Subject: Ball screw axis for our dispensing and inspection machines

We build bench dispensers and inspection rigs and need a small motorised linear axis: a ball screw module with a stepper motor. We would take about 1,500 a year.

The carriage needs at least 180 mm of usable travel at 150 mm/s. It must carry 20 kg flat, 8 kg upright or hanging, and 3 kg on its side. In the upright and sideways cases the load's centre is up to 20 mm above the load face. The carriage should have no free play with these loads. It must push 150 N along the travel, including any weight it lifts, and return to a position within 0.05 mm either way. If a limit switch fails at low speed, the motor may stall against either end without damage.

The axis stands on a flat ledge 45 mm wide, with M5 screws coming up from below in one row at 50 mm pitch. Our tooling needs a load face 47 mm above the ledge, with four M5 threads at 25 x 28 mm. Our switch flag takes two M3 threads on the carriage's side, one above the other, 8 mm apart, the upper 8.35 mm below the load face. Limit switches must be movable along the sides on M3 screws.

Please keep to 480 mm long, 65 mm wide at the motor, 60 mm at the carriage, and 3 kg. Our drivers give 24 V and 3 A a phase. Upright machines get a braked motor from our stock, so the mount must be NEMA 23 for a 6.35 x 21 mm shaft.

It works indoors at 10 to 40 °C inside our guards, about 1 km a day, with greasing every three months. We also want somewhere to write the axis name.

We understand that you have milling, turning, sheet metal and assembly in house, and suppliers for castings, extrusions, mouldings, springs, gears, cut labels, coatings and catalogue parts.

**Design reasoning**

**Fitting a nut between 0 and 47 mm**

Two heights fix the layout. The load face is 47 mm above the ledge, and a NEMA 23 motor is 57 mm square, so its axis must be at least 28.5 mm up if the motor isn't to foul the ledge. I put the screw at 28.8 mm, which leaves 0.3 mm under the motor. A standard 28 mm nut then reaches 42.8 mm, and there is still metal above it.

The first choice is the guide. A 12 mm miniature rail with its block is 13 mm high. Under a 28 mm nut that makes 41 mm, leaving 6 mm for the base floor and the carriage walls above and below the nut, which is too little. Two 7 mm rails beside the nut have blocks 17 mm wide: 28 + 2 x 17 = 62 mm, over the 60 mm limit before any walls.

So I make the rails part of the base: two 8 mm beads, 31 mm apart, centred 19 mm up. The distance from screw axis to bead centre is √(15.5² + 9.8²) = 18.34 mm, so the nut clears each bead by 0.34 mm. Plastic liners slide on them. This brings more friction than balls and some wear, and both have to be dealt with.

**Screw and motor**

I size for some reserve: 25 kg on the pads and 188 N of thrust. A 10 mm lead gives 150 mm/s at 900 rpm and 0.05 mm a full step. A 20 mm lead would make each step 0.1 mm, too coarse for the positioning asked. A 5 mm lead needs 1,800 rpm, where a 24 V stepper has lost about as much torque as the lead saves. I take a rolled 16 mm two-start screw with a 28 x 45 mm cylindrical nut, ordered with balls picked to leave no play.

At the brief's limits, guide drag is about 0.1 x (196 N load + 254 N preload on the liners + 359 N on the gibs) = 81 N. Torque is (150 + 81) x 0.010 / (2π x 0.9) = 0.41 Nm. The motor I choose holds 1.9 Nm at 2.8 A and gives about 0.5 Nm near 1,000 rpm. A jaw coupling, 20 mm in diameter and 25 mm long, joins it to the screw.

**Taking out the play**

The liners have the rails' radius and take weight and side load. To hold the carriage down, each rail has a 45 degree face on its inner underside. Four small wedges, the gibs, press under these faces, two at each end of the carriage with one spring between them. The spring has 0.8 mm wire, a 3.2 mm mean diameter and 10 active coils, so its rate is 12.7 N/mm; squeezed from 18 to 13 mm it gives 63.5 N. The wire then carries about 1,010 MPa in shear, half its tensile strength. At 45 degrees each gib pulls down about as hard as it is pushed out: 4 x 63.5 = 254 N, against 78 N for the hanging load.

Behind each gib is a gap of 0.05 mm to its keeper, the block that carries it. A larger lift closes this gap and then meets metal. The carriage would tip over the end of the liners' contact, 27 mm from its centre, so the preload resists a moment of 254 N x 27 mm = 6.9 Nm. An upright 8 kg load with its centre 20 mm above the face makes 78 N x 38 mm = 3.0 Nm. With the axis on its side, 3 kg there makes 29 N x 48 mm = 1.4 Nm about the lower rail, against 254 N x 15.5 mm = 3.9 Nm.

A full 150 N push 20 mm above the face sizes the springs. It makes 150 N x 38 mm = 5.7 Nm, which takes 211 N of preload; springs squeezed half as far would give 127 N, and one end could lift until the gap closes. On its side, half of the 29 N load bears on the round rails at the lifting end. Met at 45 degrees, it lifts that end with 15 N and adds 15 N x 54 mm = 0.8 Nm. Drag pulls about 10 mm below the screw, so it tips a pushing carriage back. When the load pulls the carriage along, drag adds 61 N x 10 mm = 0.6 Nm.

The nut must not take side load. It sits in a 28.4 mm bore, finds the screw's line, and is then clamped endwise between the keepers by an estimated 1.4 kN. A key stops it turning.

**Holding the screw, and surviving a stall**

An angular contact bearing sits in a block at each end. A pair at the motor end would need a thread and lock nut on the screw. Instead, two disc springs behind the far bearing push the whole screw against the near block with about 390 N, more than thrust and drag together. They also absorb growth: over 30 °C, aluminium and steel differ by about 0.1 mm on 290 mm.

A stalled motor pushes 2π x 1.9 x 0.9 / 0.010 = 1,070 N. The blocks are the stops, and with the spring load either can be pushed outward by 1,460 N. The near block therefore stands in a pocket 3.5 mm deep, whose wall takes the thrust at about 28 MPa; two M5 screws from below only stop it tipping. The far block's M4 screws go into the rails' ends, 19 mm up, close under the thrust line. The far bearing can move 0.3 mm before it seats, so the discs never go flat.

**Making 1,500 a year**

The base is extruded 6063-T6, 40 mm wide, with slots for M3 square nuts along both sides. The rails, floor, pocket and ends are then milled, and it is hard anodised to give the liners a hard track. The carriage body is also extruded, with stock where the bore, pads and liner seats are machined. Motor plate, blocks and keepers are milled from 6061-T6 bar; their outlines change along their depth, so an extruded profile would save little. Inside corners suit a cutter, and the rails' 23 mm spacing centres the plate and blocks.

Liners and gibs are moulded in acetal with PTFE, with straight pulls. The ABS cover snaps on over the carriage, and the load pads stand through it by 0.5 mm. A blank PET strip on top takes the axis name. The gib springs are coiled from spring steel wire. Screw, nut, key, bearings, disc springs, shims, coupling, motor and fasteners are bought.

**Putting it together**

The near block goes into its pocket first. The body, with liners pressed in, slides over the key and the nut, which never leaves the screw. Shims, keepers, springs and gibs follow, then a bearing at each end. This set slides along the greased rails, the gibs pinched in as they enter. The far block, with its discs, closes the end and sets the preload.

With the carriage weighted, a screw in one of the base's M5 holes jacks each keeper up until its gibs are home; it is backed off 1/16 turn and the keeper is tightened. Then come the screw's hub, spider, motor plate, motor with its hub, cover and strip.

**Check against the brief**

- Travel: met, 205 mm between stops, so 12 mm is spare at each end for switches and braking.
- Speed and 150 N push: to be tested warm. Thrust and drag need 0.41 Nm; the tighter nut comes on top, against about 0.5 Nm. If that falls short, we need a motor with more torque at 900 rpm.
- Load of 20 kg flat: met; liner pressure with the gibs' pull is (196 + 254) N / 667 mm² = 0.67 MPa, a tenth of the 7 MPa that handbooks allow acetal bearings.
- Free play: in the guide, met by calculation but for one case. An upright load coming down makes 3.0 + 0.6 = 3.6 Nm with drag, and a full push 20 mm above the load face makes 5.7 Nm, or 5.7 + 0.8 = 6.5 Nm with the axis on its side, all against 6.9 Nm. The last leaves only 6%, less than such springs usually vary, so it isn't shown: each must be ordered to give at least 61 N at 13 mm. With such springs a hanging 8 kg leaves at least 4 x 61 - 78 = 166 N of preload, so a full push may then act at most 11 mm above the load face; if yours acts higher, the gib springs must be stronger, so please tell us. Along the travel, an ordinary nut may have play between balls and screw, which nothing else here takes out. Ours has balls picked to leave none, at the cost of a little torque; that none is left is to be tested.
- Return within 0.05 mm: to be tested.
- Stall at either end: met by calculation at low speed. The pocket's wall bears 28 MPa, and 6063-T6 yields at about 170 MPa. Tipping puts 1,460 N x 19.25 / 7.5 / 2 = 1.9 kN on each M5 screw and 1,460 N x 29 / 19 / 2 = 1.1 kN on each M4; the M4, the weaker, breaks at about 7 kN. A loaded crash at full speed isn't covered.
- Ledge, load face, M5 and M3 threads, switch slots, NEMA 23: met. The ledge screws may reach in 11 mm at most, because the keepers pass 0.6 mm above the floor.
- Size: met, 427 mm long, 57 mm wide at the motor, 51 mm at the carriage.
- Mass: met, about 2.5 kg.
- Driver: met, 24 V and 2.8 A.
- Temperature: the screw's growth is taken up; the gibs' fit at 40 °C is to be tested.
- Greasing: three months is about 60 to 90 km, and I plan for 100 km. Liner wear is to be tested, and so is that of the gibs: each is pressed with 90 N on 67 mm², or 1.3 MPa, twice as hard as the loaded liners, and what they lose widens the 0.05 mm gap.
- Axis name: met by the strip, 76.5 x 14 mm, but tooling across the pads hides most of it. Must the name show in use? Then the strip needs another place.

Some trade-offs remain. The rails are open and rely on the machine's guards. The load, and the switch flag screwed on through the cover, must come off before the cover can be lifted to grease the nut. The motor stands 10 mm above the load face, so tooling may reach only 39 mm past the carriage at that end. The screw doesn't lock itself, and on current alone an upright load would drop when the power fails, so an upright axis must have the braked motor. Axes for upright machines therefore leave us without a motor, with its coupling hub, screws and washers packed loose, for the braked one from your stock. We still need its torque, length and mass: push, stall, size and mass are worked out here only for our motor. The model that follows shows the plain motor of all other axes.

design.py (build123d, millimetres) builds the pieces and their assembly, and ends with product, the parts list, where each made piece names the folder of its shop programs. Its other words: bodies: what moves as one, the first standing still; joins: how the copies of a body hold; joints: a tree, each at 0 in the pose drawn; stops: copies that meet at the end of a range; couples: gears, screws, belts and cables; order: each copy with the way it comes from, and how far; show: about six seconds of the product at work; stands: false if it is held, hung or bolted down; mounted: what a wall, door or bench holds; carries: the load of its use; yearly: how many are made in a year; spec: the ratings, loads, sizes and flows of such a product; harnesses: wires and cables with their ends, holds and runs, cut to length.

FILE: design.py
"""Open ball screw linear module, 40 wide, stroke 200, with a NEMA 23 stepper motor."""

from math import radians, sqrt, tan

from build123d import *


# Layout: x runs along the screw from the motor's face, z up from the base's underside
AXIS_Z = 28.8
STROKE, OVERTRAVEL = 200, 5
CARRIAGE_L, CARRIAGE_W, CARRIAGE_X = 78, 51, 189
NEAR_STOP = 53
FAR_STOP = NEAR_STOP + CARRIAGE_L + STROKE + OVERTRAVEL
EDGE = 0.3  # chamfer on machined edges
DRAFT = 0.5
SLIP = 0.04  # a slip fit's clearance, off the shaft
M3, M4, M5 = 3, 4, 5
PITCH = {M3: 0.5, M4: 0.7, M5: 0.8}
RUN_OUT = 1.3  # a tap drill goes so far past the thread
M3_CLEAR, M4_CLEAR, M4_COUNTERBORE, M5_CLEAR, M5_COUNTERBORE = 3.4, 4.5, 8, 5.5, 9.5

# Motor plate: NEMA 23 mount
MOTOR_W, MOTOR_CORNER, MOTOR_HOLES = 57, 3, 47.14
PLATE_T, PLATE_FOOT, PLATE_STEP_Z, PLATE_HOLE = 14, 6, 23.5, 23
PILOT_D, PILOT_SEAT, PILOT_DEPTH, TONGUE_ROOT = 38.1, 38.15, 2.2, 3

# Bearing blocks
BLOCK_H, BLOCK_CORNER, SADDLE_GAP = 41.8, 2.5, 0.1
FIXED_T, END_T, END_FOOT = 12, 15, 7
FIXED_X = NEAR_STOP - FIXED_T
END_GRIP, END_TAP = 3.5, 10
PLATE_SCREWS, END_SCREWS = (10.5, 7.2), (15, 19)  # y, z; the end block's go into the rails, close under the thrust
POCKET_Z, POCKET_RELIEF = 7.8, 4  # the fixed block stands in a pocket, whose wall takes the thrust
BLOCK_SCREW_X, BLOCK_SCREW_Y, BLOCK_SCREW_Z, BLOCK_TAP = 7.5, 7, 5.3, 8.7  # toward the side that the thrust lifts

# Bearings: a 708 in each block, thrust faces outward. Disc springs behind the far one hold the screw against the
# fixed block's shoulder with 390 N, 1.4 times the thrust and the guide's drag together, and let it grow when warm
JOURNAL_D, BEARING_D, BEARING_W, BEARING_RING, SHOULDER_HOLE = 8, 22, 7, 12.5, 18
DISC_D, DISC_BORE, DISC_T, DISC_FREE, DISC_H, DISCS = 20, 8.2, 0.6, 1.3, 0.85, 2
DISC_SHIM_D, DISC_SHIM_BORE, DISC_SHIM_T = 21.9, 16, 0.5  # DIN 988: holds the discs off the turning ring
DISC_X = BEARING_W + DISC_SHIM_T
FLOAT_SEAT = DISC_X + 0.3  # a stall seats the far bearing before the discs lie flat
DISC_ROOM_D, DISC_ROOM = DISC_D + 0.7, DISC_X + DISCS * DISC_H
DISC_GUIDE_D = DISC_BORE - 0.2  # DIN 2093: a spigot centres the slack discs, so that no rim lands on the shoulder

# Base
BASE_W, BASE_CORNER, FLOOR_Z = 40, 1.2, 11.3
BASE_L = FAR_STOP + END_T - END_FOOT - PLATE_FOOT
RAIL_D, RAIL_Y, RAIL_Z = 8, 15.5, 19
BETWEEN_RAILS, FLANK_GAP = 2 * RAIL_Y - RAIL_D, 0.04  # the milled flanks centre plate and blocks
CHANNEL_W, DOVETAIL_Z = 31, 13  # a 45 degree face under each rail takes the gibs
DOVETAIL = RAIL_Y + RAIL_Z - RAIL_D / sqrt(2)  # y + z on that face, which is tangent to the rail
SLOT_Z, SLOT_MOUTH = 5.9, 3.4
SLOT_Y, SLOT_W, SLOT_H, SLOT_CORNER = 17.4, 2.7, 6.4, 1.25  # for M3 square nuts DIN 562
SCRIBE_PITCH = 10
MOUNT_FIRST, MOUNT_PITCH, MOUNT_COUNT = 16.5, 50, 7  # the machine's screws end below the floor: the keepers pass close over it
MOUNT_XS = [MOUNT_FIRST + i * MOUNT_PITCH for i in range(MOUNT_COUNT)]
POCKET_X, POCKET_L = FIXED_X - PLATE_FOOT, FIXED_T + SADDLE_GAP

# Ball screw 1610: two starts, right hand
SCREW_D, LEAD, STARTS, BALL_CIRCLE, GROOVE_R, SEAM_R = 15, 10, 2, 15.8, 1.7, 0.6
STUB_D, STUB_END, SHOULDER_D = 6.35, 39, 12  # a 1/4 inch stub
JOURNAL_TIGHT = 0.008  # mean interference of k5 under the bearings
NUT_D, NUT_L = 28, 45
KEY_W, KEY_L, KEY_Y, KEYWAY_Y = 5, 20, 11, 16.3  # DIN 6885
SHIM_BORE, SHIM_T = 20, 0.3  # DIN 988: the keepers bear on the nut's steel rim only
NUT_NIP = 0.05  # the shims are picked so that the keepers' ears bend by this in all: 1.4 kN on the nut

# Carriage body
PAD_Z, PAD_L, PAD_W = 47, 57, 8
LOAD_HOLES, LOAD_TAP = (25, 28), 8
FLAG_ZS, FLAG_TAP = (PAD_Z - 8.35, PAD_Z - 8.35 - 8), 6
COVER_TOP, COVER_BOTTOM, COVER_WALL = 46.5, 17.7, 1.6
BODY_W, BODY_BOTTOM, BODY_TOP = 46.6, 20, COVER_TOP - COVER_WALL
NUT_BORE = NUT_D + 0.4  # the nut finds the screw's line before it is clamped
GREASE_HOLE = 4.2  # over the nut's own
CATCH_Z, CATCH_H, CATCH_DEPTH = 36.5, 2.5, 1  # groove for the cover's hooks

# Guide: greased liners lie on the rails, and sprung gibs under them draw the carriage down with 254 N, enough for
# a 150 N push 20 above the pads. The springs follow wear; under a greater lift or moment the gibs back onto the keepers
SEAT_Y, SEAT_Z, LINER_Z, LINER_W, LINER_L = 20.8, 24.6, 20, 7.8, 56.4
NOTCH_W, NOTCH_DEPTH = 2, 0.35  # lead-ins and grease pockets
PEG_D, PEG_L, PEG_HOLE, PEG_Y, PEG_PITCH = 2.5, 3, 4.5, 18.4, 24
PEG_CRUSH = 0.24  # square pegs, whose corners crush in the round holes
KEEPER_T, KEEPER_W, KEEPER_TOP, KEEPER_BOTTOM = 8.5, 46, 32.3, 11.9
KEEPER_EAR_T, KEEPER_EAR_Y, KEEPER_EAR_Z, KEEPER_ROOT = 5.3, 12.8, 23.7, 3.1
KEEPER_SCREW_Y, KEEPER_TAP, WAIST_Y, TOE_Y = 19.5, 8, 9.5, 14.4
KEEPER_SHIFT = 0.4  # a keeper can be set so far each way on its screws
KEEPER_HOLE = M3 + 2 * KEEPER_SHIFT
SPIGOT_L = (PAD_L - NUT_L + NUT_NIP) / 2 - SHIM_T
GIB_X, GIB_Z, GIB_L, GIB_W, GIB_H, GIB_PEG = 1.4, 13.4, 16, 5.4, 3.9, (4, 3)
GIB_BACK = WAIST_Y + 0.05  # as set: all that a gib can give way, and its room to grow when warm
SPRING_D, SPRING_WIRE, SPRING_COILS, SPRING_FREE, SPRING_L = 4, 0.8, 10, 18, 13  # 64 N
SPRING_Z, SPRING_HOLE = 15.6, 4.2

# Cover
COVER_CORNER, COVER_EDGE, COVER_HEM = 1.5, 0.5, 0.8
ARCH_W, COVER_GAP, WINDOW_GAP, FLAG_HOLE = 17, 0.7, 0.2, 3.5
HOOK_Y, HOOK_W, HOOK_T, BARB, BARB_H = 15.8, 3.6, 1.2, 0.7, 2.4
FLAG_RIB_W, FLAG_RIB_Z = 8, 26  # backs the wall where a flag is screwed on
LABEL_W, LABEL_L, LABEL_T = 14, 76.5, 0.2  # a self-adhesive strip, left blank

# Jaw coupling, 20 x 25, bought
COUPLING_X, COUPLING_L, COUPLING_TURN = 13.5, 25, 15
HUB_D, HUB_L, JAW_L, JAW_BORE, JAW_ANGLE = 20, 9, 6.6, 9, 45
HUB_LINE_W, HUB_LINE_DEPTH = 0.5, 0.3
SLIT_W, CLAMP_OFFSET, CLAMP_SEAT, CLAMP_COUNTERBORE = 1, 6.2, 3.2, 6
SLIT_PAST = 5  # the slit runs past the bore, so that the hub closes easily
CLAMP = Pos(CLAMP_OFFSET, CLAMP_SEAT, HUB_L / 2) * Rot(X=-90)
SPIDER_T = 6.6
SPIDER_SQUEEZE = 2  # degrees a lobe
SPIDER_HUB, SPIDER_HOLE, PIP_D, PIP_H, PIP_CIRCLE = 8.6, 4.4, 2, 0.2, 15

# Motor
MOTOR_L, FLANGE_T, CAP_L, MOTOR_FLAT = 76, 5, 11, 38.4
SHAFT_L = 21
TIE_HOLES = (50.4, 31)
OUTLET_W, OUTLET_H, OUTLET_Y = 11, 6, 26.5
WASHER_T = 1.2

UP = (Align.CENTER, Align.MIN)
STANDING = (Align.CENTER, Align.CENTER, Align.MIN)
HANGING = (Align.CENTER, Align.CENTER, Align.MAX)
SIDES = (-1, 1)


def pair(y, z):
    return [(side * y, z) for side in SIDES]


def tapped(size, depth):
    Hole(size / 2, depth)
    Hole((size - PITCH[size]) / 2, depth + RUN_OUT)


def ring(outside, bore, width):
    with BuildPart() as part:
        Cylinder(outside / 2, width, align=STANDING)
        Hole(bore / 2)
    return part.part


def rails(gap=0):
    """Round on top; on the inside an upright flank, then the 45 degree face."""
    r = RAIL_D / 2 + gap
    knee = RAIL_Z - r * tan(radians(45 / 2))
    with BuildSketch() as sketch:
        with Locations((RAIL_Y, RAIL_Z)):
            Circle(r)
        Polygon((RAIL_Y, RAIL_Z), (RAIL_Y - r, RAIL_Z), (RAIL_Y - r, knee), (RAIL_Y, knee - r), align=None)
        mirror(about=Plane.YZ)
    return sketch.sketch


def side_slots():
    with BuildSketch() as sketch:
        with Locations(pair(SLOT_Y, SLOT_Z)):
            RectangleRounded(SLOT_W, SLOT_H, SLOT_CORNER)
        with Locations(pair(BASE_W / 2, SLOT_Z)):
            Rectangle(BASE_W - 2 * SLOT_Y, SLOT_MOUTH)
    return sketch.sketch


def base_section():
    with BuildSketch() as sketch:
        Rectangle(BASE_W, RAIL_Z, align=UP)
        fillet(sketch.vertices().group_by(Axis.Y)[0], BASE_CORNER)
        with Locations((0, FLOOR_Z)):
            RectangleRounded(CHANNEL_W, RAIL_Z, 2, align=UP, mode=Mode.SUBTRACT)
        add(rails())
        Polygon(*pair(DOVETAIL - DOVETAIL_Z, DOVETAIL_Z), (0, DOVETAIL), align=None, mode=Mode.SUBTRACT)
        add(side_slots(), mode=Mode.SUBTRACT)
        fillet([v for v in sketch.vertices() if abs(v.X) > BASE_W / 2 - 0.1 and abs(v.Y - SLOT_Z) < SLOT_MOUTH], 0.4)
        with GridLocations(SCRIBE_PITCH, 0, 3, 1):  # lines along the underside
            Rectangle(0.4, 0.4, rotation=45, mode=Mode.SUBTRACT)
    return sketch.sketch


def make_base():
    with BuildPart() as base:
        with BuildSketch(Plane.YZ):
            add(base_section())
        extrude(amount=BASE_L)
        with Locations([(x, 0, FLOOR_Z) for x in MOUNT_XS]):
            Hole(M5 / 2)
        with BuildSketch(Plane.XY.offset(POCKET_Z)), Locations((POCKET_X + POCKET_L / 2, 0)):
            Rectangle(POCKET_L, BETWEEN_RAILS)
            with GridLocations(POCKET_L, BETWEEN_RAILS - POCKET_RELIEF, 2, 2):  # corner reliefs
                Circle(POCKET_RELIEF / 2)
        extrude(amount=FLOOR_Z - POCKET_Z, mode=Mode.SUBTRACT)
        with Locations([Pos(POCKET_X + BLOCK_SCREW_X, side * BLOCK_SCREW_Y) * Rot(X=180) for side in SIDES]):
            CounterBoreHole(M5_CLEAR / 2, M5_COUNTERBORE / 2, BLOCK_SCREW_Z)
        for x, screws in (0, PLATE_SCREWS), (BASE_L, END_SCREWS):
            with Locations(Plane.YZ.offset(x)), Locations(pair(*screws)):
                tapped(M4, END_TAP)
    return base.part


def facing_motor(x=0):
    """The plane across the screw at x, seen from the motor."""
    return Plane((x, 0, 0), x_dir=(0, -1, 0), z_dir=(-1, 0, 0))


def plate_outline():
    with BuildSketch() as sketch:
        with Locations((0, AXIS_Z)):
            RectangleRounded(MOTOR_W, MOTOR_W, MOTOR_CORNER)
    return sketch.sketch


def make_motor_plate():
    """Its tongue stands on the floor between the rails, which puts the motor on the screw's axis."""
    with BuildPart() as plate:
        with BuildSketch(Plane.YZ):
            add(plate_outline())
        extrude(amount=PLATE_T)
        chamfer(plate.edges().filter_by(Plane.YZ), EDGE)
        with BuildSketch(Plane.YZ.offset(PLATE_FOOT)) as step:
            Rectangle(MOTOR_W, PLATE_STEP_Z, align=UP)
            with Locations((0, FLOOR_Z)):
                Rectangle(BETWEEN_RAILS - 2 * FLANK_GAP, PLATE_STEP_Z, align=UP, mode=Mode.SUBTRACT)
            fillet(step.vertices().group_by(Axis.Y)[-1].sort_by(Axis.X)[1:3], TONGUE_ROOT)
        extrude(amount=PLATE_T, mode=Mode.SUBTRACT)
        with Locations(facing_motor()):
            with Locations((0, AXIS_Z)):
                CounterBoreHole(PLATE_HOLE / 2, PILOT_SEAT / 2, PILOT_DEPTH)
                with GridLocations(MOTOR_HOLES, MOTOR_HOLES, 2, 2):
                    Hole(M4 / 2)
            with Locations(pair(*PLATE_SCREWS)):
                CounterBoreHole(M4_CLEAR / 2, M4_COUNTERBORE / 2, PLATE_FOOT - END_GRIP)
    return plate.part


def block_outline():
    with BuildSketch() as sketch:
        Rectangle(BASE_W, BLOCK_H, align=UP)
        fillet(sketch.vertices().group_by(Axis.Y)[-1], BLOCK_CORNER)
        fillet(sketch.vertices().group_by(Axis.Y)[0], BASE_CORNER)
    return sketch.sketch


def saddle_outline(foot):
    """A block that straddles the rails, with a tongue that fits between them."""
    with BuildSketch() as sketch:
        add(block_outline())
        Rectangle(BASE_W, RAIL_Z + SADDLE_GAP, align=UP, mode=Mode.SUBTRACT)
        with Locations((0, foot)):
            Rectangle(2 * RAIL_Y, RAIL_Z, align=UP)
        with Locations(pair(RAIL_Y, RAIL_Z / 2 + SADDLE_GAP)):
            SlotCenterToCenter(RAIL_Z, RAIL_D + 2 * FLANK_GAP, rotation=90, mode=Mode.SUBTRACT)
    return sketch.sketch


def make_fixed_block():
    with BuildPart() as block:
        with BuildSketch(Plane.YZ):
            add(block_outline())
        extrude(amount=FIXED_T)
        chamfer(block.edges().filter_by(Plane.YZ), EDGE)
        with BuildSketch(Plane.YZ):
            add(saddle_outline(POCKET_Z))
        extrude(amount=FIXED_T, mode=Mode.INTERSECT)
        with Locations(Plane.YZ.offset(FIXED_T)), Locations((0, AXIS_Z)):
            CounterBoreHole(SHOULDER_HOLE / 2, BEARING_D / 2, BEARING_W)
        with Locations([(BLOCK_SCREW_X, side * BLOCK_SCREW_Y, POCKET_Z) for side in SIDES]):
            tapped(M5, BLOCK_TAP)
    return block.part


def make_end_block():
    with BuildPart() as block:
        with BuildSketch(Plane.YZ.offset(END_T)):
            add(block_outline())
        extrude(amount=-END_FOOT)
        chamfer(block.edges().group_by(Axis.X)[-1], EDGE)
        with BuildSketch(Plane.YZ):
            add(saddle_outline(FLOOR_Z))
        extrude(amount=END_T - END_FOOT)
        with BuildSketch(Plane.YZ):
            add(side_slots())
        extrude(amount=END_T, mode=Mode.SUBTRACT)
        with Locations(facing_motor()), Locations((0, AXIS_Z)):
            CounterBoreHole(DISC_ROOM_D / 2, BEARING_D / 2, FLOAT_SEAT, DISC_ROOM)
        with Locations(facing_motor(DISC_ROOM)), Locations((0, AXIS_Z)):
            Cylinder(DISC_GUIDE_D / 2, DISC_ROOM - DISC_X, align=STANDING)
        with Locations(Plane.YZ.offset(END_T)), Locations(pair(*END_SCREWS)):
            CounterBoreHole(M4_CLEAR / 2, M4_COUNTERBORE / 2, END_FOOT - END_GRIP)
    return block.part


def body_section(stock=0):
    """The carriage's section; the extrusion has stock on pads, bore, skirts and liner seats."""
    with BuildSketch() as sketch:
        with Locations((0, BODY_BOTTOM - stock)):
            Rectangle(BODY_W, BODY_TOP - BODY_BOTTOM + stock, align=UP)
        fillet(sketch.vertices().group_by(Axis.Y)[-1], 1)
        with Locations(pair(LOAD_HOLES[1] / 2, BODY_TOP)):
            Rectangle(PAD_W, PAD_Z + stock - BODY_TOP, align=UP)
        Rectangle(2 * (SEAT_Y - stock), SEAT_Z - stock, align=UP, mode=Mode.SUBTRACT)
        with Locations((0, AXIS_Z)):
            Circle(NUT_BORE / 2 - stock, mode=Mode.SUBTRACT)
    return sketch.sketch


def make_carriage_body():
    with BuildPart() as body:
        with BuildSketch(Plane.YZ):
            add(body_section())
            with Locations((KEYWAY_Y / 2, AXIS_Z)):
                Rectangle(KEYWAY_Y, KEY_W, mode=Mode.SUBTRACT)
        extrude(amount=PAD_L / 2, both=True)
        with Locations((0, 0, PAD_Z)), GridLocations(*LOAD_HOLES, 2, 2):
            tapped(M5, LOAD_TAP)
        with Locations((0, 0, BODY_TOP)):
            Hole(GREASE_HOLE / 2)
        with Locations((0, 0, SEAT_Z)), GridLocations(PEG_PITCH, 2 * PEG_Y, 2, 2):
            Hole(PEG_D / 2, PEG_HOLE)
        for side in SIDES:
            with Locations(Plane.XZ.offset(side * BODY_W / 2)), Locations([(0, z) for z in FLAG_ZS]):
                tapped(M3, FLAG_TAP)
            with Locations(Plane.YZ.offset(side * PAD_L / 2)), Locations(pair(KEEPER_SCREW_Y, AXIS_Z)):
                tapped(M3, KEEPER_TAP)
            with Locations((side * PAD_L / 2, 0, CATCH_Z)):
                Box(2 * CATCH_DEPTH, BODY_W, CATCH_H, align=HANGING, mode=Mode.SUBTRACT)
    return body.part


def rail_form(length, notches):
    """A rail's half, cut lengthwise, and the notches in the face that slides on it: one at each end, the others between."""
    with BuildSketch() as sketch:
        Rectangle(length + 2 * NOTCH_W, RAIL_D / 2, align=UP)
        with Locations((0, RAIL_D / 2)), GridLocations(length / (notches - 1), 0, notches, 1):
            Polygon(*pair(NOTCH_W / 2, 0), (0, NOTCH_DEPTH), align=None)
    return sketch.sketch


def liner_way():
    with BuildPart() as form:
        with BuildSketch(Plane((0, RAIL_Y, RAIL_Z))):
            add(rail_form(LINER_L, 3))
        revolve(axis=Axis((0, RAIL_Y, RAIL_Z), (1, 0, 0)))
    return form.part


def make_guide_liner():
    with BuildPart() as liner:
        with BuildSketch(Plane.XY.offset(LINER_Z)):
            with Locations((0, SEAT_Y - LINER_W / 2)):
                Rectangle(LINER_L, LINER_W)
        extrude(amount=SEAT_Z - LINER_Z, taper=DRAFT)
        chamfer(liner.edges().group_by(Axis.Z)[-1].sort_by(Axis.Y)[-1], 0.8)
        add(liner_way(), mode=Mode.SUBTRACT)
        with BuildSketch(Plane.YZ), Locations((0, AXIS_Z)):
            Circle(NUT_BORE / 2)
        extrude(amount=LINER_L, both=True, mode=Mode.SUBTRACT)
        with BuildSketch(Plane.XY.offset(SEAT_Z)), Locations((0, PEG_Y)), GridLocations(PEG_PITCH, 0, 2, 1):
            RegularPolygon((PEG_D + PEG_CRUSH) / 2, 4, rotation=45)
        extrude(amount=PEG_L)
        chamfer(liner.edges().group_by(Axis.Z)[-1], EDGE)
    return liner.part


def keeper_outline():
    """A ring round the screw, two ears, and a foot whose toes carry the gibs."""
    with BuildSketch() as sketch:
        with Locations((0, AXIS_Z)):
            Circle(NUT_BORE / 2 - KEEPER_SHIFT)
        Rectangle(KEEPER_W, KEEPER_EAR_Z, align=UP, mode=Mode.SUBTRACT)
        Polygon((0, KEEPER_BOTTOM), (TOE_Y, KEEPER_BOTTOM), (TOE_Y, GIB_Z), (WAIST_Y, GIB_Z), (WAIST_Y, KEEPER_EAR_Z),
                (KEEPER_W / 2, KEEPER_EAR_Z), (KEEPER_W / 2, KEEPER_TOP), (0, KEEPER_TOP), align=None)
        mirror(about=Plane.YZ)
        fillet([v for v in sketch.vertices() if 1 < abs(v.X) < NUT_D / 2 and v.Y > RAIL_Z], KEEPER_ROOT)
        fillet([v for v in sketch.vertices() if round(abs(v.X), 1) in (TOE_Y, KEEPER_W / 2)], 0.5)
    return sketch.sketch


def make_keeper():
    """Carries two gibs, clamps the nut with its spigot, and backs the cover's end wall at the stop."""
    with BuildPart() as keeper:
        with BuildSketch(Plane.YZ.offset(-SPIGOT_L)):
            add(keeper_outline())
        extrude(amount=SPIGOT_L + KEEPER_T)
        with Locations((KEEPER_EAR_T / 2, 0, AXIS_Z)), GridLocations(KEEPER_EAR_T + KEEPER_T, 2 * KEEPER_EAR_Y + KEEPER_W, 2, 2):
            Box(KEEPER_T, KEEPER_W, ARCH_W, mode=Mode.SUBTRACT)  # both faces of the ears
        with Locations(Plane.YZ), Locations((0, AXIS_Z)):
            Hole(ARCH_W / 2)
            with Locations(pair(KEEPER_SCREW_Y, 0)):
                Hole(KEEPER_HOLE / 2)
        with Locations(Plane.XZ), Locations((GIB_X, SPRING_Z)):
            Hole(SPRING_HOLE / 2)
    return keeper.part


def make_gib():
    """A wedge on the keeper's toe; the spring behind its peg pushes it out under the rail."""
    back = Plane.XZ.offset(-GIB_BACK)
    with BuildPart() as gib:
        with BuildSketch(back), Locations((0, GIB_Z)):
            Rectangle(GIB_L, GIB_H, align=UP)
        extrude(amount=-GIB_W)
        with BuildSketch(Plane((0, RAIL_Y, RAIL_Z), x_dir=(1, 0, 0), z_dir=(0, 1, -1))):
            add(rail_form(GIB_L, 2))
        extrude(amount=RAIL_D, both=True, mode=Mode.SUBTRACT)
        with BuildSketch(back), Locations((0, SPRING_Z)):
            SlotOverall(*GIB_PEG)
        extrude(amount=GIB_BACK - SPRING_L / 2)
    return gib.part


def make_gib_spring():
    return ring(SPRING_D, SPRING_D - 2 * SPRING_WIRE, SPRING_L)


def arch():
    """The way for the screw through the cover, open below."""
    with BuildSketch() as sketch:
        with Locations((0, AXIS_Z)):
            Circle(ARCH_W / 2)
        foot = ARCH_W / 2 + AXIS_Z * tan(radians(2 * DRAFT))
        Polygon(*pair(foot, 0), *pair(-ARCH_W / 2, AXIS_Z), align=None)
    return sketch.sketch


def cover_room():
    with BuildPart() as room:
        with BuildSketch(Plane.XY.offset(COVER_BOTTOM)):
            Rectangle(CARRIAGE_L - 2 * COVER_WALL, CARRIAGE_W - 2 * COVER_WALL)
        extrude(amount=BODY_TOP - COVER_BOTTOM, taper=DRAFT)
        fillet(room.edges() - room.edges().group_by(Axis.Z)[0], COVER_EDGE)
        with BuildSketch(Plane.XY.offset(BODY_TOP)), GridLocations(0, BODY_W + COVER_WALL, 1, 2):
            Rectangle(FLAG_RIB_W, COVER_WALL)
        extrude(amount=FLAG_RIB_Z - BODY_TOP, taper=DRAFT, mode=Mode.SUBTRACT)
        with BuildSketch(Plane.YZ):  # ways for screw and base
            add(arch())
            with Locations(pair(RAIL_Y, RAIL_Z / 2)):
                SlotCenterToCenter(RAIL_Z, RAIL_D + 2 * COVER_GAP, rotation=90)
            with Locations(pair(BASE_W / 2 - 1, 0)):
                Rectangle(2 * (1 + COVER_GAP), RAIL_Z + COVER_GAP, align=UP)
        extrude(amount=CARRIAGE_L, both=True)
    return room.part


def cover_windows():
    """The pads' windows, carried down to the barbs, whose 45 degree release ramps are moulded through them."""
    ramp = BARB + 0.1
    bottom = CATCH_Z + WINDOW_GAP - ramp
    with BuildPart() as windows:
        with BuildSketch(Plane.XY.offset(bottom)):
            with GridLocations(0, LOAD_HOLES[1], 1, 2):
                Rectangle(PAD_L + 2 * WINDOW_GAP, PAD_W + 2 * WINDOW_GAP)
        extrude(amount=PAD_Z - bottom, taper=-DRAFT)
        chamfer(windows.edges().group_by(Axis.Z)[0].filter_by(Axis.Y), ramp)
    return windows.part


def make_cover():
    root, tip = PAD_L / 2 + WINDOW_GAP, CATCH_Z - BARB_H
    with BuildPart() as cover:
        with BuildSketch(Plane.XY.offset(COVER_BOTTOM)):
            Rectangle(CARRIAGE_L, CARRIAGE_W)
        extrude(amount=COVER_TOP - COVER_BOTTOM, taper=DRAFT)
        fillet(cover.edges().filter_by(Axis.X).group_by(Axis.Z)[-1], COVER_CORNER)
        fillet(cover.edges().filter_by(Axis.X).group_by(Axis.Z)[0], COVER_HEM)
        fillet([e for face in cover.faces() if abs(face.normal_at().X) > 0.9 for e in face.edges()], COVER_EDGE)
        add(cover_room(), mode=Mode.SUBTRACT)
        with BuildSketch(*[Plane.XZ.offset(side * HOOK_Y) for side in SIDES]):  # four snap hooks
            Polygon((root + 0.3, tip), (root + HOOK_T - 0.1, tip), (root + HOOK_T, BODY_TOP), (root - BARB, BODY_TOP),
                    (root - BARB, CATCH_Z - 1), align=None)
            mirror(about=Plane.YZ)
        extrude(amount=HOOK_W / 2, both=True)
        add(cover_windows(), mode=Mode.SUBTRACT)
        with Locations(Plane.XZ), Locations([(0, z) for z in FLAG_ZS]):
            Hole(FLAG_HOLE / 2)
    return cover.part


def make_label():
    with BuildPart() as label:
        Box(LABEL_L, LABEL_W, LABEL_T, align=STANDING)
    return label.part


# Bought parts

def sectors(count, angle, start):
    with BuildSketch() as sketch:
        half = HUB_D * tan(radians(angle / 2))
        with PolarLocations(0, count, start):
            Polygon((1, -half / HUB_D), (HUB_D, -half), (HUB_D, half), (1, half / HUB_D), align=None)
        Circle(HUB_D / 2, mode=Mode.INTERSECT)
    return sketch.sketch


def jaws():
    with BuildSketch() as sketch:
        add(sectors(2, JAW_ANGLE, 90))
        Circle(JAW_BORE / 2, mode=Mode.SUBTRACT)
    return sketch.sketch


def make_coupling_hub():
    with BuildPart() as hub:
        with BuildSketch(Plane.XZ) as section:
            Polygon((STUB_D / 2, 0), (HUB_D / 2, 0), (HUB_D / 2, HUB_L), (STUB_D / 2, HUB_L), align=None)
            chamfer(section.vertices().group_by(Axis.Y)[0].sort_by(Axis.X)[-1], EDGE)
            with Locations((HUB_D / 2, HUB_L / 2)):
                Rectangle(2 * HUB_LINE_DEPTH, HUB_LINE_W, mode=Mode.SUBTRACT)
        revolve(axis=Axis.Z)
        with BuildSketch(Plane.XY.offset(HUB_L)):
            add(jaws())
        extrude(amount=JAW_L)
        with Locations((HUB_D / 2 - SLIT_PAST, 0)):
            Box(HUB_D, SLIT_W, HUB_L, align=STANDING, mode=Mode.SUBTRACT)
        with Locations(CLAMP):
            Cylinder(CLAMP_COUNTERBORE / 2, HUB_D, align=STANDING, mode=Mode.SUBTRACT)
            Hole(M3_CLEAR / 2, CLAMP_SEAT)
            Hole(M3 / 2)
    return hub.part


def make_spider():
    """Four lobes, a little wider than the gaps between the jaws."""
    with BuildPart() as spider:
        with BuildSketch():
            add(sectors(4, 90 - JAW_ANGLE + SPIDER_SQUEEZE, 0))
            Circle(SPIDER_HUB / 2)
        extrude(amount=SPIDER_T / 2, taper=DRAFT)
        with Locations((0, 0, SPIDER_T / 2)), PolarLocations(PIP_CIRCLE / 2, 4):  # pips space the hubs
            Cylinder(PIP_D / 2, PIP_H, align=STANDING)
        Cone(SPIDER_HOLE / 2, SPIDER_HOLE / 2 + 0.1, SPIDER_T / 2, align=STANDING, mode=Mode.SUBTRACT)
        mirror(about=Plane.XY)
    return spider.part


def make_ball_screw():
    start, end, pitch = NEAR_STOP + 1.5, FAR_STOP - 1.5, LEAD / STARTS
    with BuildPart() as one_pitch:
        Cylinder(SCREW_D / 2, pitch, align=STANDING)
        path = Edge.make_helix(LEAD, LEAD, BALL_CIRCLE / 2, center=(0, 0, -pitch / 2))
        for radius, turn in (GROOVE_R, 0), (SEAM_R, 180 / STARTS):  # ball tracks, and the seam that rolling leaves on the lands
            with BuildSketch(Plane.XZ), Locations((BALL_CIRCLE / 2, -pitch / 2)):
                Circle(radius)
            groove = sweep(path=path, is_frenet=True, mode=Mode.PRIVATE)
            with PolarLocations(0, STARTS, turn):
                add(groove, mode=Mode.SUBTRACT)
    with BuildPart() as screw:
        with Locations([(0, 0, start + i * pitch) for i in range(round((end - start) / pitch))]):
            add(one_pitch.part)
        journal, seat = JOURNAL_D + JOURNAL_TIGHT, NEAR_STOP - BEARING_W
        steps = [(STUB_D, COUPLING_X + COUPLING_L - HUB_L + 0.5, STUB_END), (JOURNAL_D - SLIP, STUB_END, seat),
                 (journal, seat, NEAR_STOP), (SHOULDER_D, NEAR_STOP, start),
                 (SHOULDER_D, end, FAR_STOP), (journal, FAR_STOP, FAR_STOP + BEARING_W - EDGE)]
        for diameter, z0, z1 in steps:
            with Locations((0, 0, z0)):
                Cylinder(diameter / 2, z1 - z0, align=STANDING)
    return screw.part


def make_key():
    with BuildPart() as key:
        with BuildSketch(Plane.YZ.offset(KEY_Y)):
            SlotOverall(KEY_L, KEY_W, rotation=90)
        extrude(amount=KEY_W)
    return key.part


def make_ball_nut():
    """Comes on the screw, with its balls, end deflectors and wipers inside."""
    with BuildPart() as nut:
        Cylinder((NUT_D - SLIP / 2) / 2, NUT_L)
        chamfer(nut.edges().filter_by(GeomType.CIRCLE), 0.5)
        Hole(SCREW_D / 2)
        add(make_key(), mode=Mode.SUBTRACT)
        with Locations(Plane.XZ.offset(-NUT_D / 2)):  # grease hole
            Hole(1.5, NUT_D / 2)
    return nut.part


def make_bearing_outer_ring():
    with BuildPart() as outer:
        add(ring(BEARING_D, BEARING_RING + 0.5, BEARING_W))
        chamfer(outer.edges().filter_by(GeomType.CIRCLE).group_by(SortBy.RADIUS)[-1], EDGE)
        with Locations((0, 0, 0), (0, 0, BEARING_W)):  # the seals lie below the faces
            Hole(BEARING_D / 2 - 1.5, 0.4)
    return outer.part


def make_disc_spring():
    """As fitted, standing on its rim."""
    cone = DISC_H - DISC_T
    with BuildPart() as disc:
        with BuildSketch(Plane.XZ):
            Polygon((DISC_D / 2, 0), (DISC_D / 2, DISC_T), (DISC_BORE / 2, DISC_H), (DISC_BORE / 2, cone), align=None)
        revolve(axis=Axis.Z)
    return disc.part


def motor_slice(length):
    with BuildPart() as part:
        with BuildSketch() as sketch:
            Rectangle(MOTOR_W, MOTOR_W)
            with GridLocations(MOTOR_W, MOTOR_W, 2, 2):
                RectangleRounded(MOTOR_W - MOTOR_FLAT, MOTOR_W - MOTOR_FLAT, 5.5, mode=Mode.SUBTRACT)
            fillet([v for v in sketch.vertices() if max(abs(v.X), abs(v.Y)) > MOTOR_W / 2 - 1], 2)
            Circle((STUB_D + SLIP) / 2, mode=Mode.SUBTRACT)
        extrude(amount=-length)
    return part.part


def make_motor_front_cap():
    with BuildPart() as cap:
        add(motor_slice(CAP_L))
        with BuildSketch():
            RectangleRounded(MOTOR_W, MOTOR_W, MOTOR_CORNER)
        extrude(amount=-FLANGE_T)
        Cylinder((PILOT_D - SLIP) / 2, 1.6, align=STANDING)
        Hole((STUB_D + SLIP) / 2)
        with GridLocations(MOTOR_HOLES, MOTOR_HOLES, 2, 2):
            Hole(2.5)
        with GridLocations(*TIE_HOLES, 2, 2):  # the tie screws' heads lie in pockets that open to the sides
            Box(7, 6.4, 3.2, align=HANGING, mode=Mode.SUBTRACT)
            with Locations((0, 0, -0.6)):
                Cylinder(2.7, 2.6, align=HANGING)
    return cap.part


def make_motor_stator():
    return motor_slice(MOTOR_L - 2 * CAP_L)


def make_lead_outlet():
    with BuildPart() as outlet:
        with BuildSketch():
            with Locations((0, OUTLET_Y)):
                RectangleRounded(OUTLET_W, OUTLET_H, 0.8)
        extrude(amount=-CAP_L)
    return outlet.part


def make_motor_rear_cap():
    with BuildPart() as cap:
        add(motor_slice(CAP_L))
        chamfer(cap.faces().sort_by(Axis.Z)[0].outer_wire().edges(), 0.6)
        add(make_lead_outlet(), mode=Mode.SUBTRACT)
        with Locations((0, 0, -CAP_L)):
            Hole(5, 4)
            with GridLocations(*TIE_HOLES, 2, 2):  # the tie screws' tips
                Hole(1.6, 0.5)
                Cylinder(1.25, 1)
    return cap.part


def make_motor_shaft():
    with BuildPart() as shaft:
        with Locations((0, 0, SHAFT_L)):
            Cylinder(STUB_D / 2, SHAFT_L + MOTOR_L - 3, align=HANGING)
        chamfer(shaft.edges().filter_by(GeomType.CIRCLE), EDGE)
    return shaft.part


def socket_screw(size, length, head_d, head_h, key, crown):
    with BuildPart() as screw:
        Cylinder(head_d / 2, head_h, align=STANDING)
        fillet(screw.edges().group_by(Axis.Z)[-1], crown)
        Cylinder(size / 2, length, align=HANGING)
        chamfer(screw.edges().group_by(Axis.Z)[0], 0.12 * size)
        with BuildSketch(Plane.XY.offset(head_h)):
            RegularPolygon(key / 2, 6, major_radius=False)
        extrude(amount=-0.55 * head_h, mode=Mode.SUBTRACT)
    return screw.part


def along(x, y=0, z=AXIS_Z):
    """Lays a piece's own z along the screw."""
    return Pos(x, y, z) * Plane.YZ.location


def copies(name, *numbers):
    return [f"{name}-{n}" for n in numbers]

if __name__ == "__main__":
    flip = Rot(Y=180)
    carriage = Pos(CARRIAGE_X, 0, 0)
    both_ways = [carriage, carriage * Rot(Z=180)]
    hubs = [along(COUPLING_X) * Rot(Z=COUPLING_TURN - 90), along(COUPLING_X + COUPLING_L) * Rot(Z=COUPLING_TURN) * flip]
    feet = [way * Pos(PAD_L / 2 + GIB_X, 0, 0) for way in both_ways]
    motor_holes = [along(-FLANGE_T) * flip * hole for hole in GridLocations(MOTOR_HOLES, MOTOR_HOLES, 2, 2)]
    keeper_holes = [way * along(PAD_L / 2 + KEEPER_EAR_T, side * KEEPER_SCREW_Y) for way in both_ways for side in SIDES]
    block_holes = [Pos(FIXED_X + BLOCK_SCREW_X, side * BLOCK_SCREW_Y, BLOCK_SCREW_Z) * flip for side in SIDES]
    liner, keeper, gib, hub = make_guide_liner(), make_keeper(), make_gib(), make_coupling_hub()
    inner, outer, disc = ring(BEARING_RING, JOURNAL_D, BEARING_W), make_bearing_outer_ring(), make_disc_spring()
    m3x10, m3x12 = (socket_screw(M3, length, 5.5, 3, 2.5, 0.3) for length in (10, 12))
    m4x12, button = socket_screw(M4, 12, 7, 4, 3, 0.4), socket_screw(M4, 12, 7.6, 2.2, 2.5, 1.9)

    assembly = Compound(children=[
        Pos(PLATE_FOOT, 0, 0) * make_base(),  # Base-1
        Pos(0, 0, 0) * make_motor_plate(),  # Motor plate-1
        Pos(FIXED_X, 0, 0) * make_fixed_block(),  # Fixed block-1
        Pos(FAR_STOP, 0, 0) * make_end_block(),  # End block-1
        *[along(PLATE_FOOT - END_GRIP, *hole) * flip * button for hole in pair(*PLATE_SCREWS)],  # End screw
        *[along(PLATE_FOOT + BASE_L + END_GRIP, *hole) * button for hole in pair(*END_SCREWS)],  # End screw
        *[place * socket_screw(M5, 10, 8.5, 5, 4, 0.5) for place in block_holes],  # Block screw
        along(0) * make_ball_screw(),  # Ball screw-1
        along(NEAR_STOP - BEARING_W) * inner,  # Fixed bearing inner ring-1
        along(NEAR_STOP - BEARING_W) * outer,  # Fixed bearing outer ring-1
        along(FAR_STOP) * inner,  # Floating bearing inner ring-1
        along(FAR_STOP) * outer,  # Floating bearing outer ring-1
        along(FAR_STOP + DISC_ROOM) * flip * disc,  # Disc spring-1
        along(FAR_STOP + DISC_X) * disc,  # Disc spring-2
        along(FAR_STOP + BEARING_W) * ring(DISC_SHIM_D, DISC_SHIM_BORE, DISC_SHIM_T),  # Bearing shim-1
        along(CARRIAGE_X) * make_ball_nut(),  # Ball nut-1
        along(CARRIAGE_X) * make_key(),  # Key-1
        *[way * along(NUT_L / 2) * ring(NUT_D, SHIM_BORE, SHIM_T) for way in both_ways],  # Nut shim
        carriage * make_carriage_body(),  # Carriage body-1
        *[way * liner for way in both_ways],  # Guide liner
        *[way * Pos(PAD_L / 2, 0, 0) * keeper for way in both_ways],  # Keeper
        *[place * m3x12 for place in keeper_holes],  # Keeper screw
        *[foot * Rot(Z=turn) * gib for foot in feet for turn in (0, 180)],  # Gib
        *[foot * Pos(0, SPRING_L / 2, SPRING_Z) * Rot(X=90) * make_gib_spring() for foot in feet],  # Gib spring
        carriage * make_cover(),  # Cover-1
        Pos(CARRIAGE_X, 0, COVER_TOP) * make_label(),  # Label-1
        *[place * hub for place in hubs],  # Coupling hub
        *[place * CLAMP * m3x10 for place in hubs],  # Clamp screw
        along(COUPLING_X + COUPLING_L / 2) * Rot(Z=COUPLING_TURN + 45) * make_spider(),  # Spider-1
        along(0) * make_motor_front_cap(),  # Motor front cap-1
        along(-CAP_L) * make_motor_stator(),  # Motor stator-1
        along(CAP_L - MOTOR_L) * make_motor_rear_cap(),  # Motor rear cap-1
        along(CAP_L - MOTOR_L) * make_lead_outlet(),  # Lead outlet-1
        along(0) * make_motor_shaft(),  # Motor shaft-1
        *[place * ring(7, 4.1, WASHER_T) for place in motor_holes],  # Spring washer
        *[place * Pos(0, 0, WASHER_T) * m4x12 for place in motor_holes],  # Motor screw
    ])

MOTOR = "NEMA 23 stepper motor 57 x 76, 1.9 Nm, 2.8 A, for a 24 V driver, 20 W at rest, four leads 300 long"
BALL_SCREW = "rolled ball screw 1610 C7 with cylindrical nut 28 x 45, balls picked to leave no play, ends machined"
BEARING = "sealed angular contact ball bearing 708 AC-2RZ, 8 x 22 x 7"
BACK, FORTH = NEAR_STOP + CARRIAGE_L / 2 - CARRIAGE_X, FAR_STOP - CARRIAGE_L / 2 - CARRIAGE_X
FEED = -LEAD / 360  # mm a degree
LEADS_Z, LEADS_L = AXIS_Z + OUTLET_Y, 15

product = {
    "name": "Ball screw linear module with stepper motor",
    "yearly": 1500,
    "pieces": {
        "Base": {"folder": "base", "material": "aluminium 6063-T6", "finish": "#7f9fa8 anodised aluminium"},
        "Motor plate": {"folder": "motor_plate", "material": "aluminium 6061-T6", "finish": "anodised aluminium"},
        "Fixed block": {"folder": "fixed_block", "material": "aluminium 6061-T6", "finish": "anodised aluminium"},
        "End block": {"folder": "end_block", "material": "aluminium 6061-T6", "finish": "anodised aluminium"},
        "Carriage body": {"folder": "carriage_body", "material": "aluminium 6063-T6", "finish": "aluminium"},
        # Liners and gibs are of a self-lubricating bearing grade, acetal with 20% PTFE
        "Guide liner": {"folder": "guide_liner", "material": "acetal (POM)", "finish": "dark grey plastic"},
        "Gib": {"folder": "gib", "material": "acetal (POM)", "finish": "dark grey plastic"},
        "Gib spring": {"folder": "gib_spring", "material": "spring steel", "finish": "steel"},
        "Keeper": {"folder": "keeper", "material": "aluminium 6061-T6", "finish": "aluminium"},
        "Cover": {"folder": "cover", "material": "ABS", "finish": "white plastic"},
        "Label": {"folder": "label", "material": "PET", "finish": "#00b0f5 plastic"},
        "Coupling hub": {"bought": "clamp hub of jaw coupling 20 x 25, bore 6.35", "material": "aluminium 6061-T6",
                         "finish": "anodised aluminium", "threads": [
            {"male": False, "d": M3, "pitch": PITCH[M3], "from": [CLAMP_OFFSET, -SLIT_W / 2, HUB_L / 2], "to": [CLAMP_OFFSET, -8, HUB_L / 2]}]},
        "Spider": {"bought": "spider of jaw coupling 20 x 25, 98 Shore A", "material": "TPU", "finish": "#b0142d plastic"},
        "Ball screw": {"bought": BALL_SCREW, "material": "bearing steel 100Cr6", "finish": "polished steel", "grams": 350, "threads": [
            {"male": True, "d": SCREW_D, "pitch": LEAD / STARTS, "from": [0, 0, NEAR_STOP], "to": [0, 0, FAR_STOP]}]},
        "Ball nut": {"bought": BALL_SCREW, "material": "case-hardening steel 16MnCr5", "finish": "steel", "grams": 140, "threads": [
            {"male": False, "d": SCREW_D, "pitch": LEAD / STARTS, "from": [0, 0, -NUT_L / 2], "to": [0, 0, NUT_L / 2]}]},
        "Key": {"bought": "parallel key DIN 6885 A 5 x 5 x 20", "material": "steel C45", "finish": "steel"},
        "Nut shim": {"bought": "shim ring DIN 988 20 x 28, picked from 0.1 to 0.5", "material": "spring steel", "finish": "steel"},
        **{f"{end} bearing {half} ring": {"bought": BEARING, "material": "bearing steel 100Cr6", "finish": "steel"}
           for end in ("Fixed", "Floating") for half in ("inner", "outer")},
        "Disc spring": {"bought": f"disc spring DIN 2093 {DISC_D} x {DISC_BORE} x {DISC_T}, free height {DISC_FREE}",
                        "material": "spring steel", "finish": "blackened steel"},
        "Bearing shim": {"bought": "shim ring DIN 988 16 x 22 x 0.5", "material": "spring steel", "finish": "steel"},
        "Motor front cap": {"bought": MOTOR, "material": "aluminium A380", "finish": "aluminium", "grams": 80},
        "Motor stator": {"bought": MOTOR, "material": "electrical steel M400-50A", "finish": "black paint", "grams": 900},
        "Motor rear cap": {"bought": MOTOR, "material": "aluminium A380", "finish": "aluminium", "grams": 70},
        "Lead outlet": {"bought": MOTOR, "material": "PA6", "finish": "dark grey plastic", "grams": 1},
        "Motor shaft": {"bought": MOTOR, "material": "stainless steel 303", "finish": "steel", "grams": 25},
        "Spring washer": {"bought": "spring lock washer DIN 7980 M4", "material": "stainless steel 304", "finish": "stainless steel"},
        "Motor screw": {"bought": "ISO4762 M4x12", "finish": "stainless steel"},
        # The black screws are class 10.9 or better
        "Block screw": {"bought": "ISO4762 M5x10", "finish": "blackened steel"},
        "End screw": {"bought": "ISO7380 M4x12", "finish": "blackened steel"},
        "Keeper screw": {"bought": "ISO4762 M3x12", "finish": "blackened steel"},
        "Clamp screw": {"bought": "ISO4762 M3x10", "finish": "blackened steel"},
    },
    "bodies": {
        "frame": ["Base-1"],
        "spindle": ["Ball screw-1", "Motor shaft-1", "Spider-1", "Fixed bearing inner ring-1", "Floating bearing inner ring-1",
                    *copies("Coupling hub", 1, 2), *copies("Clamp screw", 1, 2)],
        "carriage": ["Carriage body-1", "Ball nut-1", "Key-1", "Cover-1", "Label-1", *copies("Guide liner", 1, 2),
                     *copies("Nut shim", 1, 2), *copies("Keeper", 1, 2), *copies("Keeper screw", 1, 2, 3, 4),
                     *copies("Gib", 1, 2, 3, 4), *copies("Gib spring", 1, 2)],
    },
    "joins": [
        ["Coupling hub-1", "Motor shaft-1", "clamp"],
        ["Coupling hub-2", "Ball screw-1", "clamp"],
        ["Fixed bearing inner ring-1", "Ball screw-1", "press"],
        ["Floating bearing inner ring-1", "Ball screw-1", "press"],
        ["Guide liner-1", "Carriage body-1", "press"],
        ["Guide liner-2", "Carriage body-1", "press"],
        ["Cover-1", "Carriage body-1", "snap"],  # ramped both ways: it pulls off by hand
        ["Label-1", "Cover-1", "glue"],
    ],
    "joints": [
        {"name": "screw", "type": "hinge", "on": "frame", "moves": "spindle", "at": [NEAR_STOP, 0, AXIS_Z],
         "axis": [1, 0, 0], "range": [FORTH / FEED, BACK / FEED]},
        {"name": "travel", "type": "slide", "on": "frame", "moves": "carriage", "at": [CARRIAGE_X, 0, RAIL_Z],
         "axis": [1, 0, 0], "range": [BACK, FORTH]},
    ],
    # A ball screw doesn't lock itself: the motor's standing current holds the carriage
    "couples": [{"follows": "travel", "drive": "screw", "ratio": FEED, "starts": STARTS, "between": ["Ball nut-1", "Ball screw-1"]}],
    "stops": [  # the cover's end wall is only the buffer; the keeper behind it takes the load
        {"joint": "travel", "at": BACK, "between": ["Cover-1", "Fixed block-1"]},
        {"joint": "travel", "at": FORTH, "between": ["Cover-1", "End block-1"]},
    ],
    "harnesses": [{
        "name": "Motor leads",
        "ends": {"motor": {"on": "Lead outlet-1", "by": "lead", "at": [-MOTOR_L, 0, LEADS_Z], "out": [-1, 0, 0], "row": [0, 1, 0], "pitch": 1.8},
                 "driver": {"by": "open", "at": [-MOTOR_L - LEADS_L, 0, LEADS_Z], "out": [1, 0, 0], "row": [0, 1, 0], "pitch": 1.8}},
        "runs": [["motor", LEADS_L + 1, "driver"]],
        "wires": [[net, f"motor.{pin}", f"driver.{pin}", f"AWG22 {colour}", 2.8]
                  for pin, (net, colour) in enumerate([("A+", "black"), ("A-", "green"), ("B+", "red"), ("B-", "blue")], 1)],
    }],
    "order": [
        {"put": ["Base-1"]},
        {"put": ["Fixed block-1"], "from": [0, 0, 1], "travel": 25},  # against the pocket's wall on the motor's side
        {"put": copies("Block screw", 1, 2), "from": [0, 0, -1], "travel": 25},  # 6 Nm
        {"group": "slider", "steps": [
            {"put": ["Carriage body-1"]},
            {"put": copies("Guide liner", 1, 2), "from": [0, 0, -1], "travel": 15}]},
        {"group": "drive", "steps": [
            {"put": ["Ball screw-1", "Ball nut-1"]},
            {"put": ["Key-1"], "from": [0, 1, 0], "travel": 10},
            {"put": ["@slider"], "from": [1, 0, 0], "travel": 200},
            *[step for n, way in ((1, 1), (2, -1)) for step in (
                {"put": copies("Nut shim", n), "from": [way, 0, 0], "travel": 150},
                {"put": copies("Keeper", n), "from": [way, 0, 0], "travel": 150},
                {"put": copies("Keeper screw", 2 * n - 1, 2 * n), "from": [way, 0, 0], "travel": 20},  # left slack
                {"put": copies("Gib spring", n), "from": [0, way, 0], "travel": 35},
                {"put": copies("Gib", 2 * n - 1), "from": [0, way, 0], "travel": 20},
                {"put": copies("Gib", 2 * n), "from": [0, -way, 0], "travel": 20})],
            {"put": ["Fixed bearing inner ring-1", "Fixed bearing outer ring-1"], "from": [-1, 0, 0], "travel": 30},
            {"put": ["Floating bearing inner ring-1", "Floating bearing outer ring-1"], "from": [1, 0, 0], "travel": 15}]},
        {"put": ["@drive"], "from": [1, 0, 0], "travel": 320},  # greased; each pair of gibs is pinched as it enters
        {"group": "end", "steps": [
            {"put": ["End block-1"]},
            {"put": ["Disc spring-1"], "from": [-1, 0, 0], "travel": 15},
            {"put": ["Disc spring-2"], "from": [-1, 0, 0], "travel": 15},
            {"put": ["Bearing shim-1"], "from": [-1, 0, 0], "travel": 15}]},
        {"put": ["@end"], "from": [1, 0, 0], "travel": 20},
        {"put": copies("End screw", 3, 4), "from": [1, 0, 0], "travel": 20},
        # With the carriage weighted, a screw in one of the base's M5 holes jacks each keeper up until its gibs are home,
        # less 1/16 turn. Its screws are then tightened to 1.6 Nm; the second keeper's clamp the nut where it has settled
        {"put": ["Coupling hub-2"], "from": [-1, 0, 0], "travel": 40},
        {"put": ["Clamp screw-2"], "from": Vector(0, 0, 1).rotate(Axis.X, COUPLING_TURN), "travel": 25},
        {"put": ["Spider-1"], "from": [-1, 0, 0], "travel": 30},
        {"put": ["Motor plate-1"], "from": [-1, 0, 0], "travel": 20},  # centred on the hub with a sleeve, then tightened
        {"put": copies("End screw", 1, 2), "from": [-1, 0, 0], "travel": 20},
        {"group": "motor", "steps": [
            {"put": ["Motor front cap-1", "Motor stator-1", "Motor rear cap-1", "Lead outlet-1", "Motor shaft-1"]},
            {"put": ["Coupling hub-1"], "from": [1, 0, 0], "travel": 15},
            {"put": ["Clamp screw-1"], "from": Vector(0, 1, 0).rotate(Axis.X, COUPLING_TURN), "travel": 25}]},
        {"put": ["@motor"], "from": [-1, 0, 0], "travel": 40},
        {"put": copies("Spring washer", 1, 2, 3, 4), "from": [-1, 0, 0], "travel": 80},
        {"put": copies("Motor screw", 1, 2, 3, 4), "from": [-1, 0, 0], "travel": 90},
        {"put": ["Cover-1"], "from": [0, 0, 1], "travel": 40},
        {"put": ["Label-1"], "from": [0, 0, 1], "travel": 10},
    ],
    "show": [
        {"move": {"screw": (FORTH - OVERTRAVEL / 2) / FEED}, "seconds": 1.6},
        {"move": {"screw": (BACK + OVERTRAVEL / 2) / FEED}, "seconds": 3},
        {"move": {"screw": 0}, "seconds": 1.4},
    ],
    "carries": [{"on": ["Carriage body-1"], "newtons": 245}],
    "stands": False,
    "mounted": ["Base-1"],
    "spec": {
        "size": [MOTOR_L + FAR_STOP + END_T, MOTOR_W, None], "grams": 2500,
        "volts": 24, "watts": 75,  # at full thrust and speed
        "mates": [["Motor plate-1", "NEMA 23 mount"], ["Carriage body-1", "M5"], ["Carriage body-1", "M3"], ["Base-1", "M5"]],
        # rated: the motor's running torque at some 1000 rpm
        "work": [{"drive": "screw", "by": "motor", "out": "travel", "travel": STROKE, "newtons": 188, "rated": 500}],
        "loads": [{"joint": "screw", "newton_metres": 1.9},  # the motor stalled on a stop
                  {"on": "Carriage body-1", "newtons": 188, "way": [1, 0, 0]},
                  {"on": "Carriage body-1", "newtons": 98, "way": [0, 0, 1]},
                  {"on": "Carriage body-1", "newtons": 49, "way": [0, 1, 0]}],
    },
}
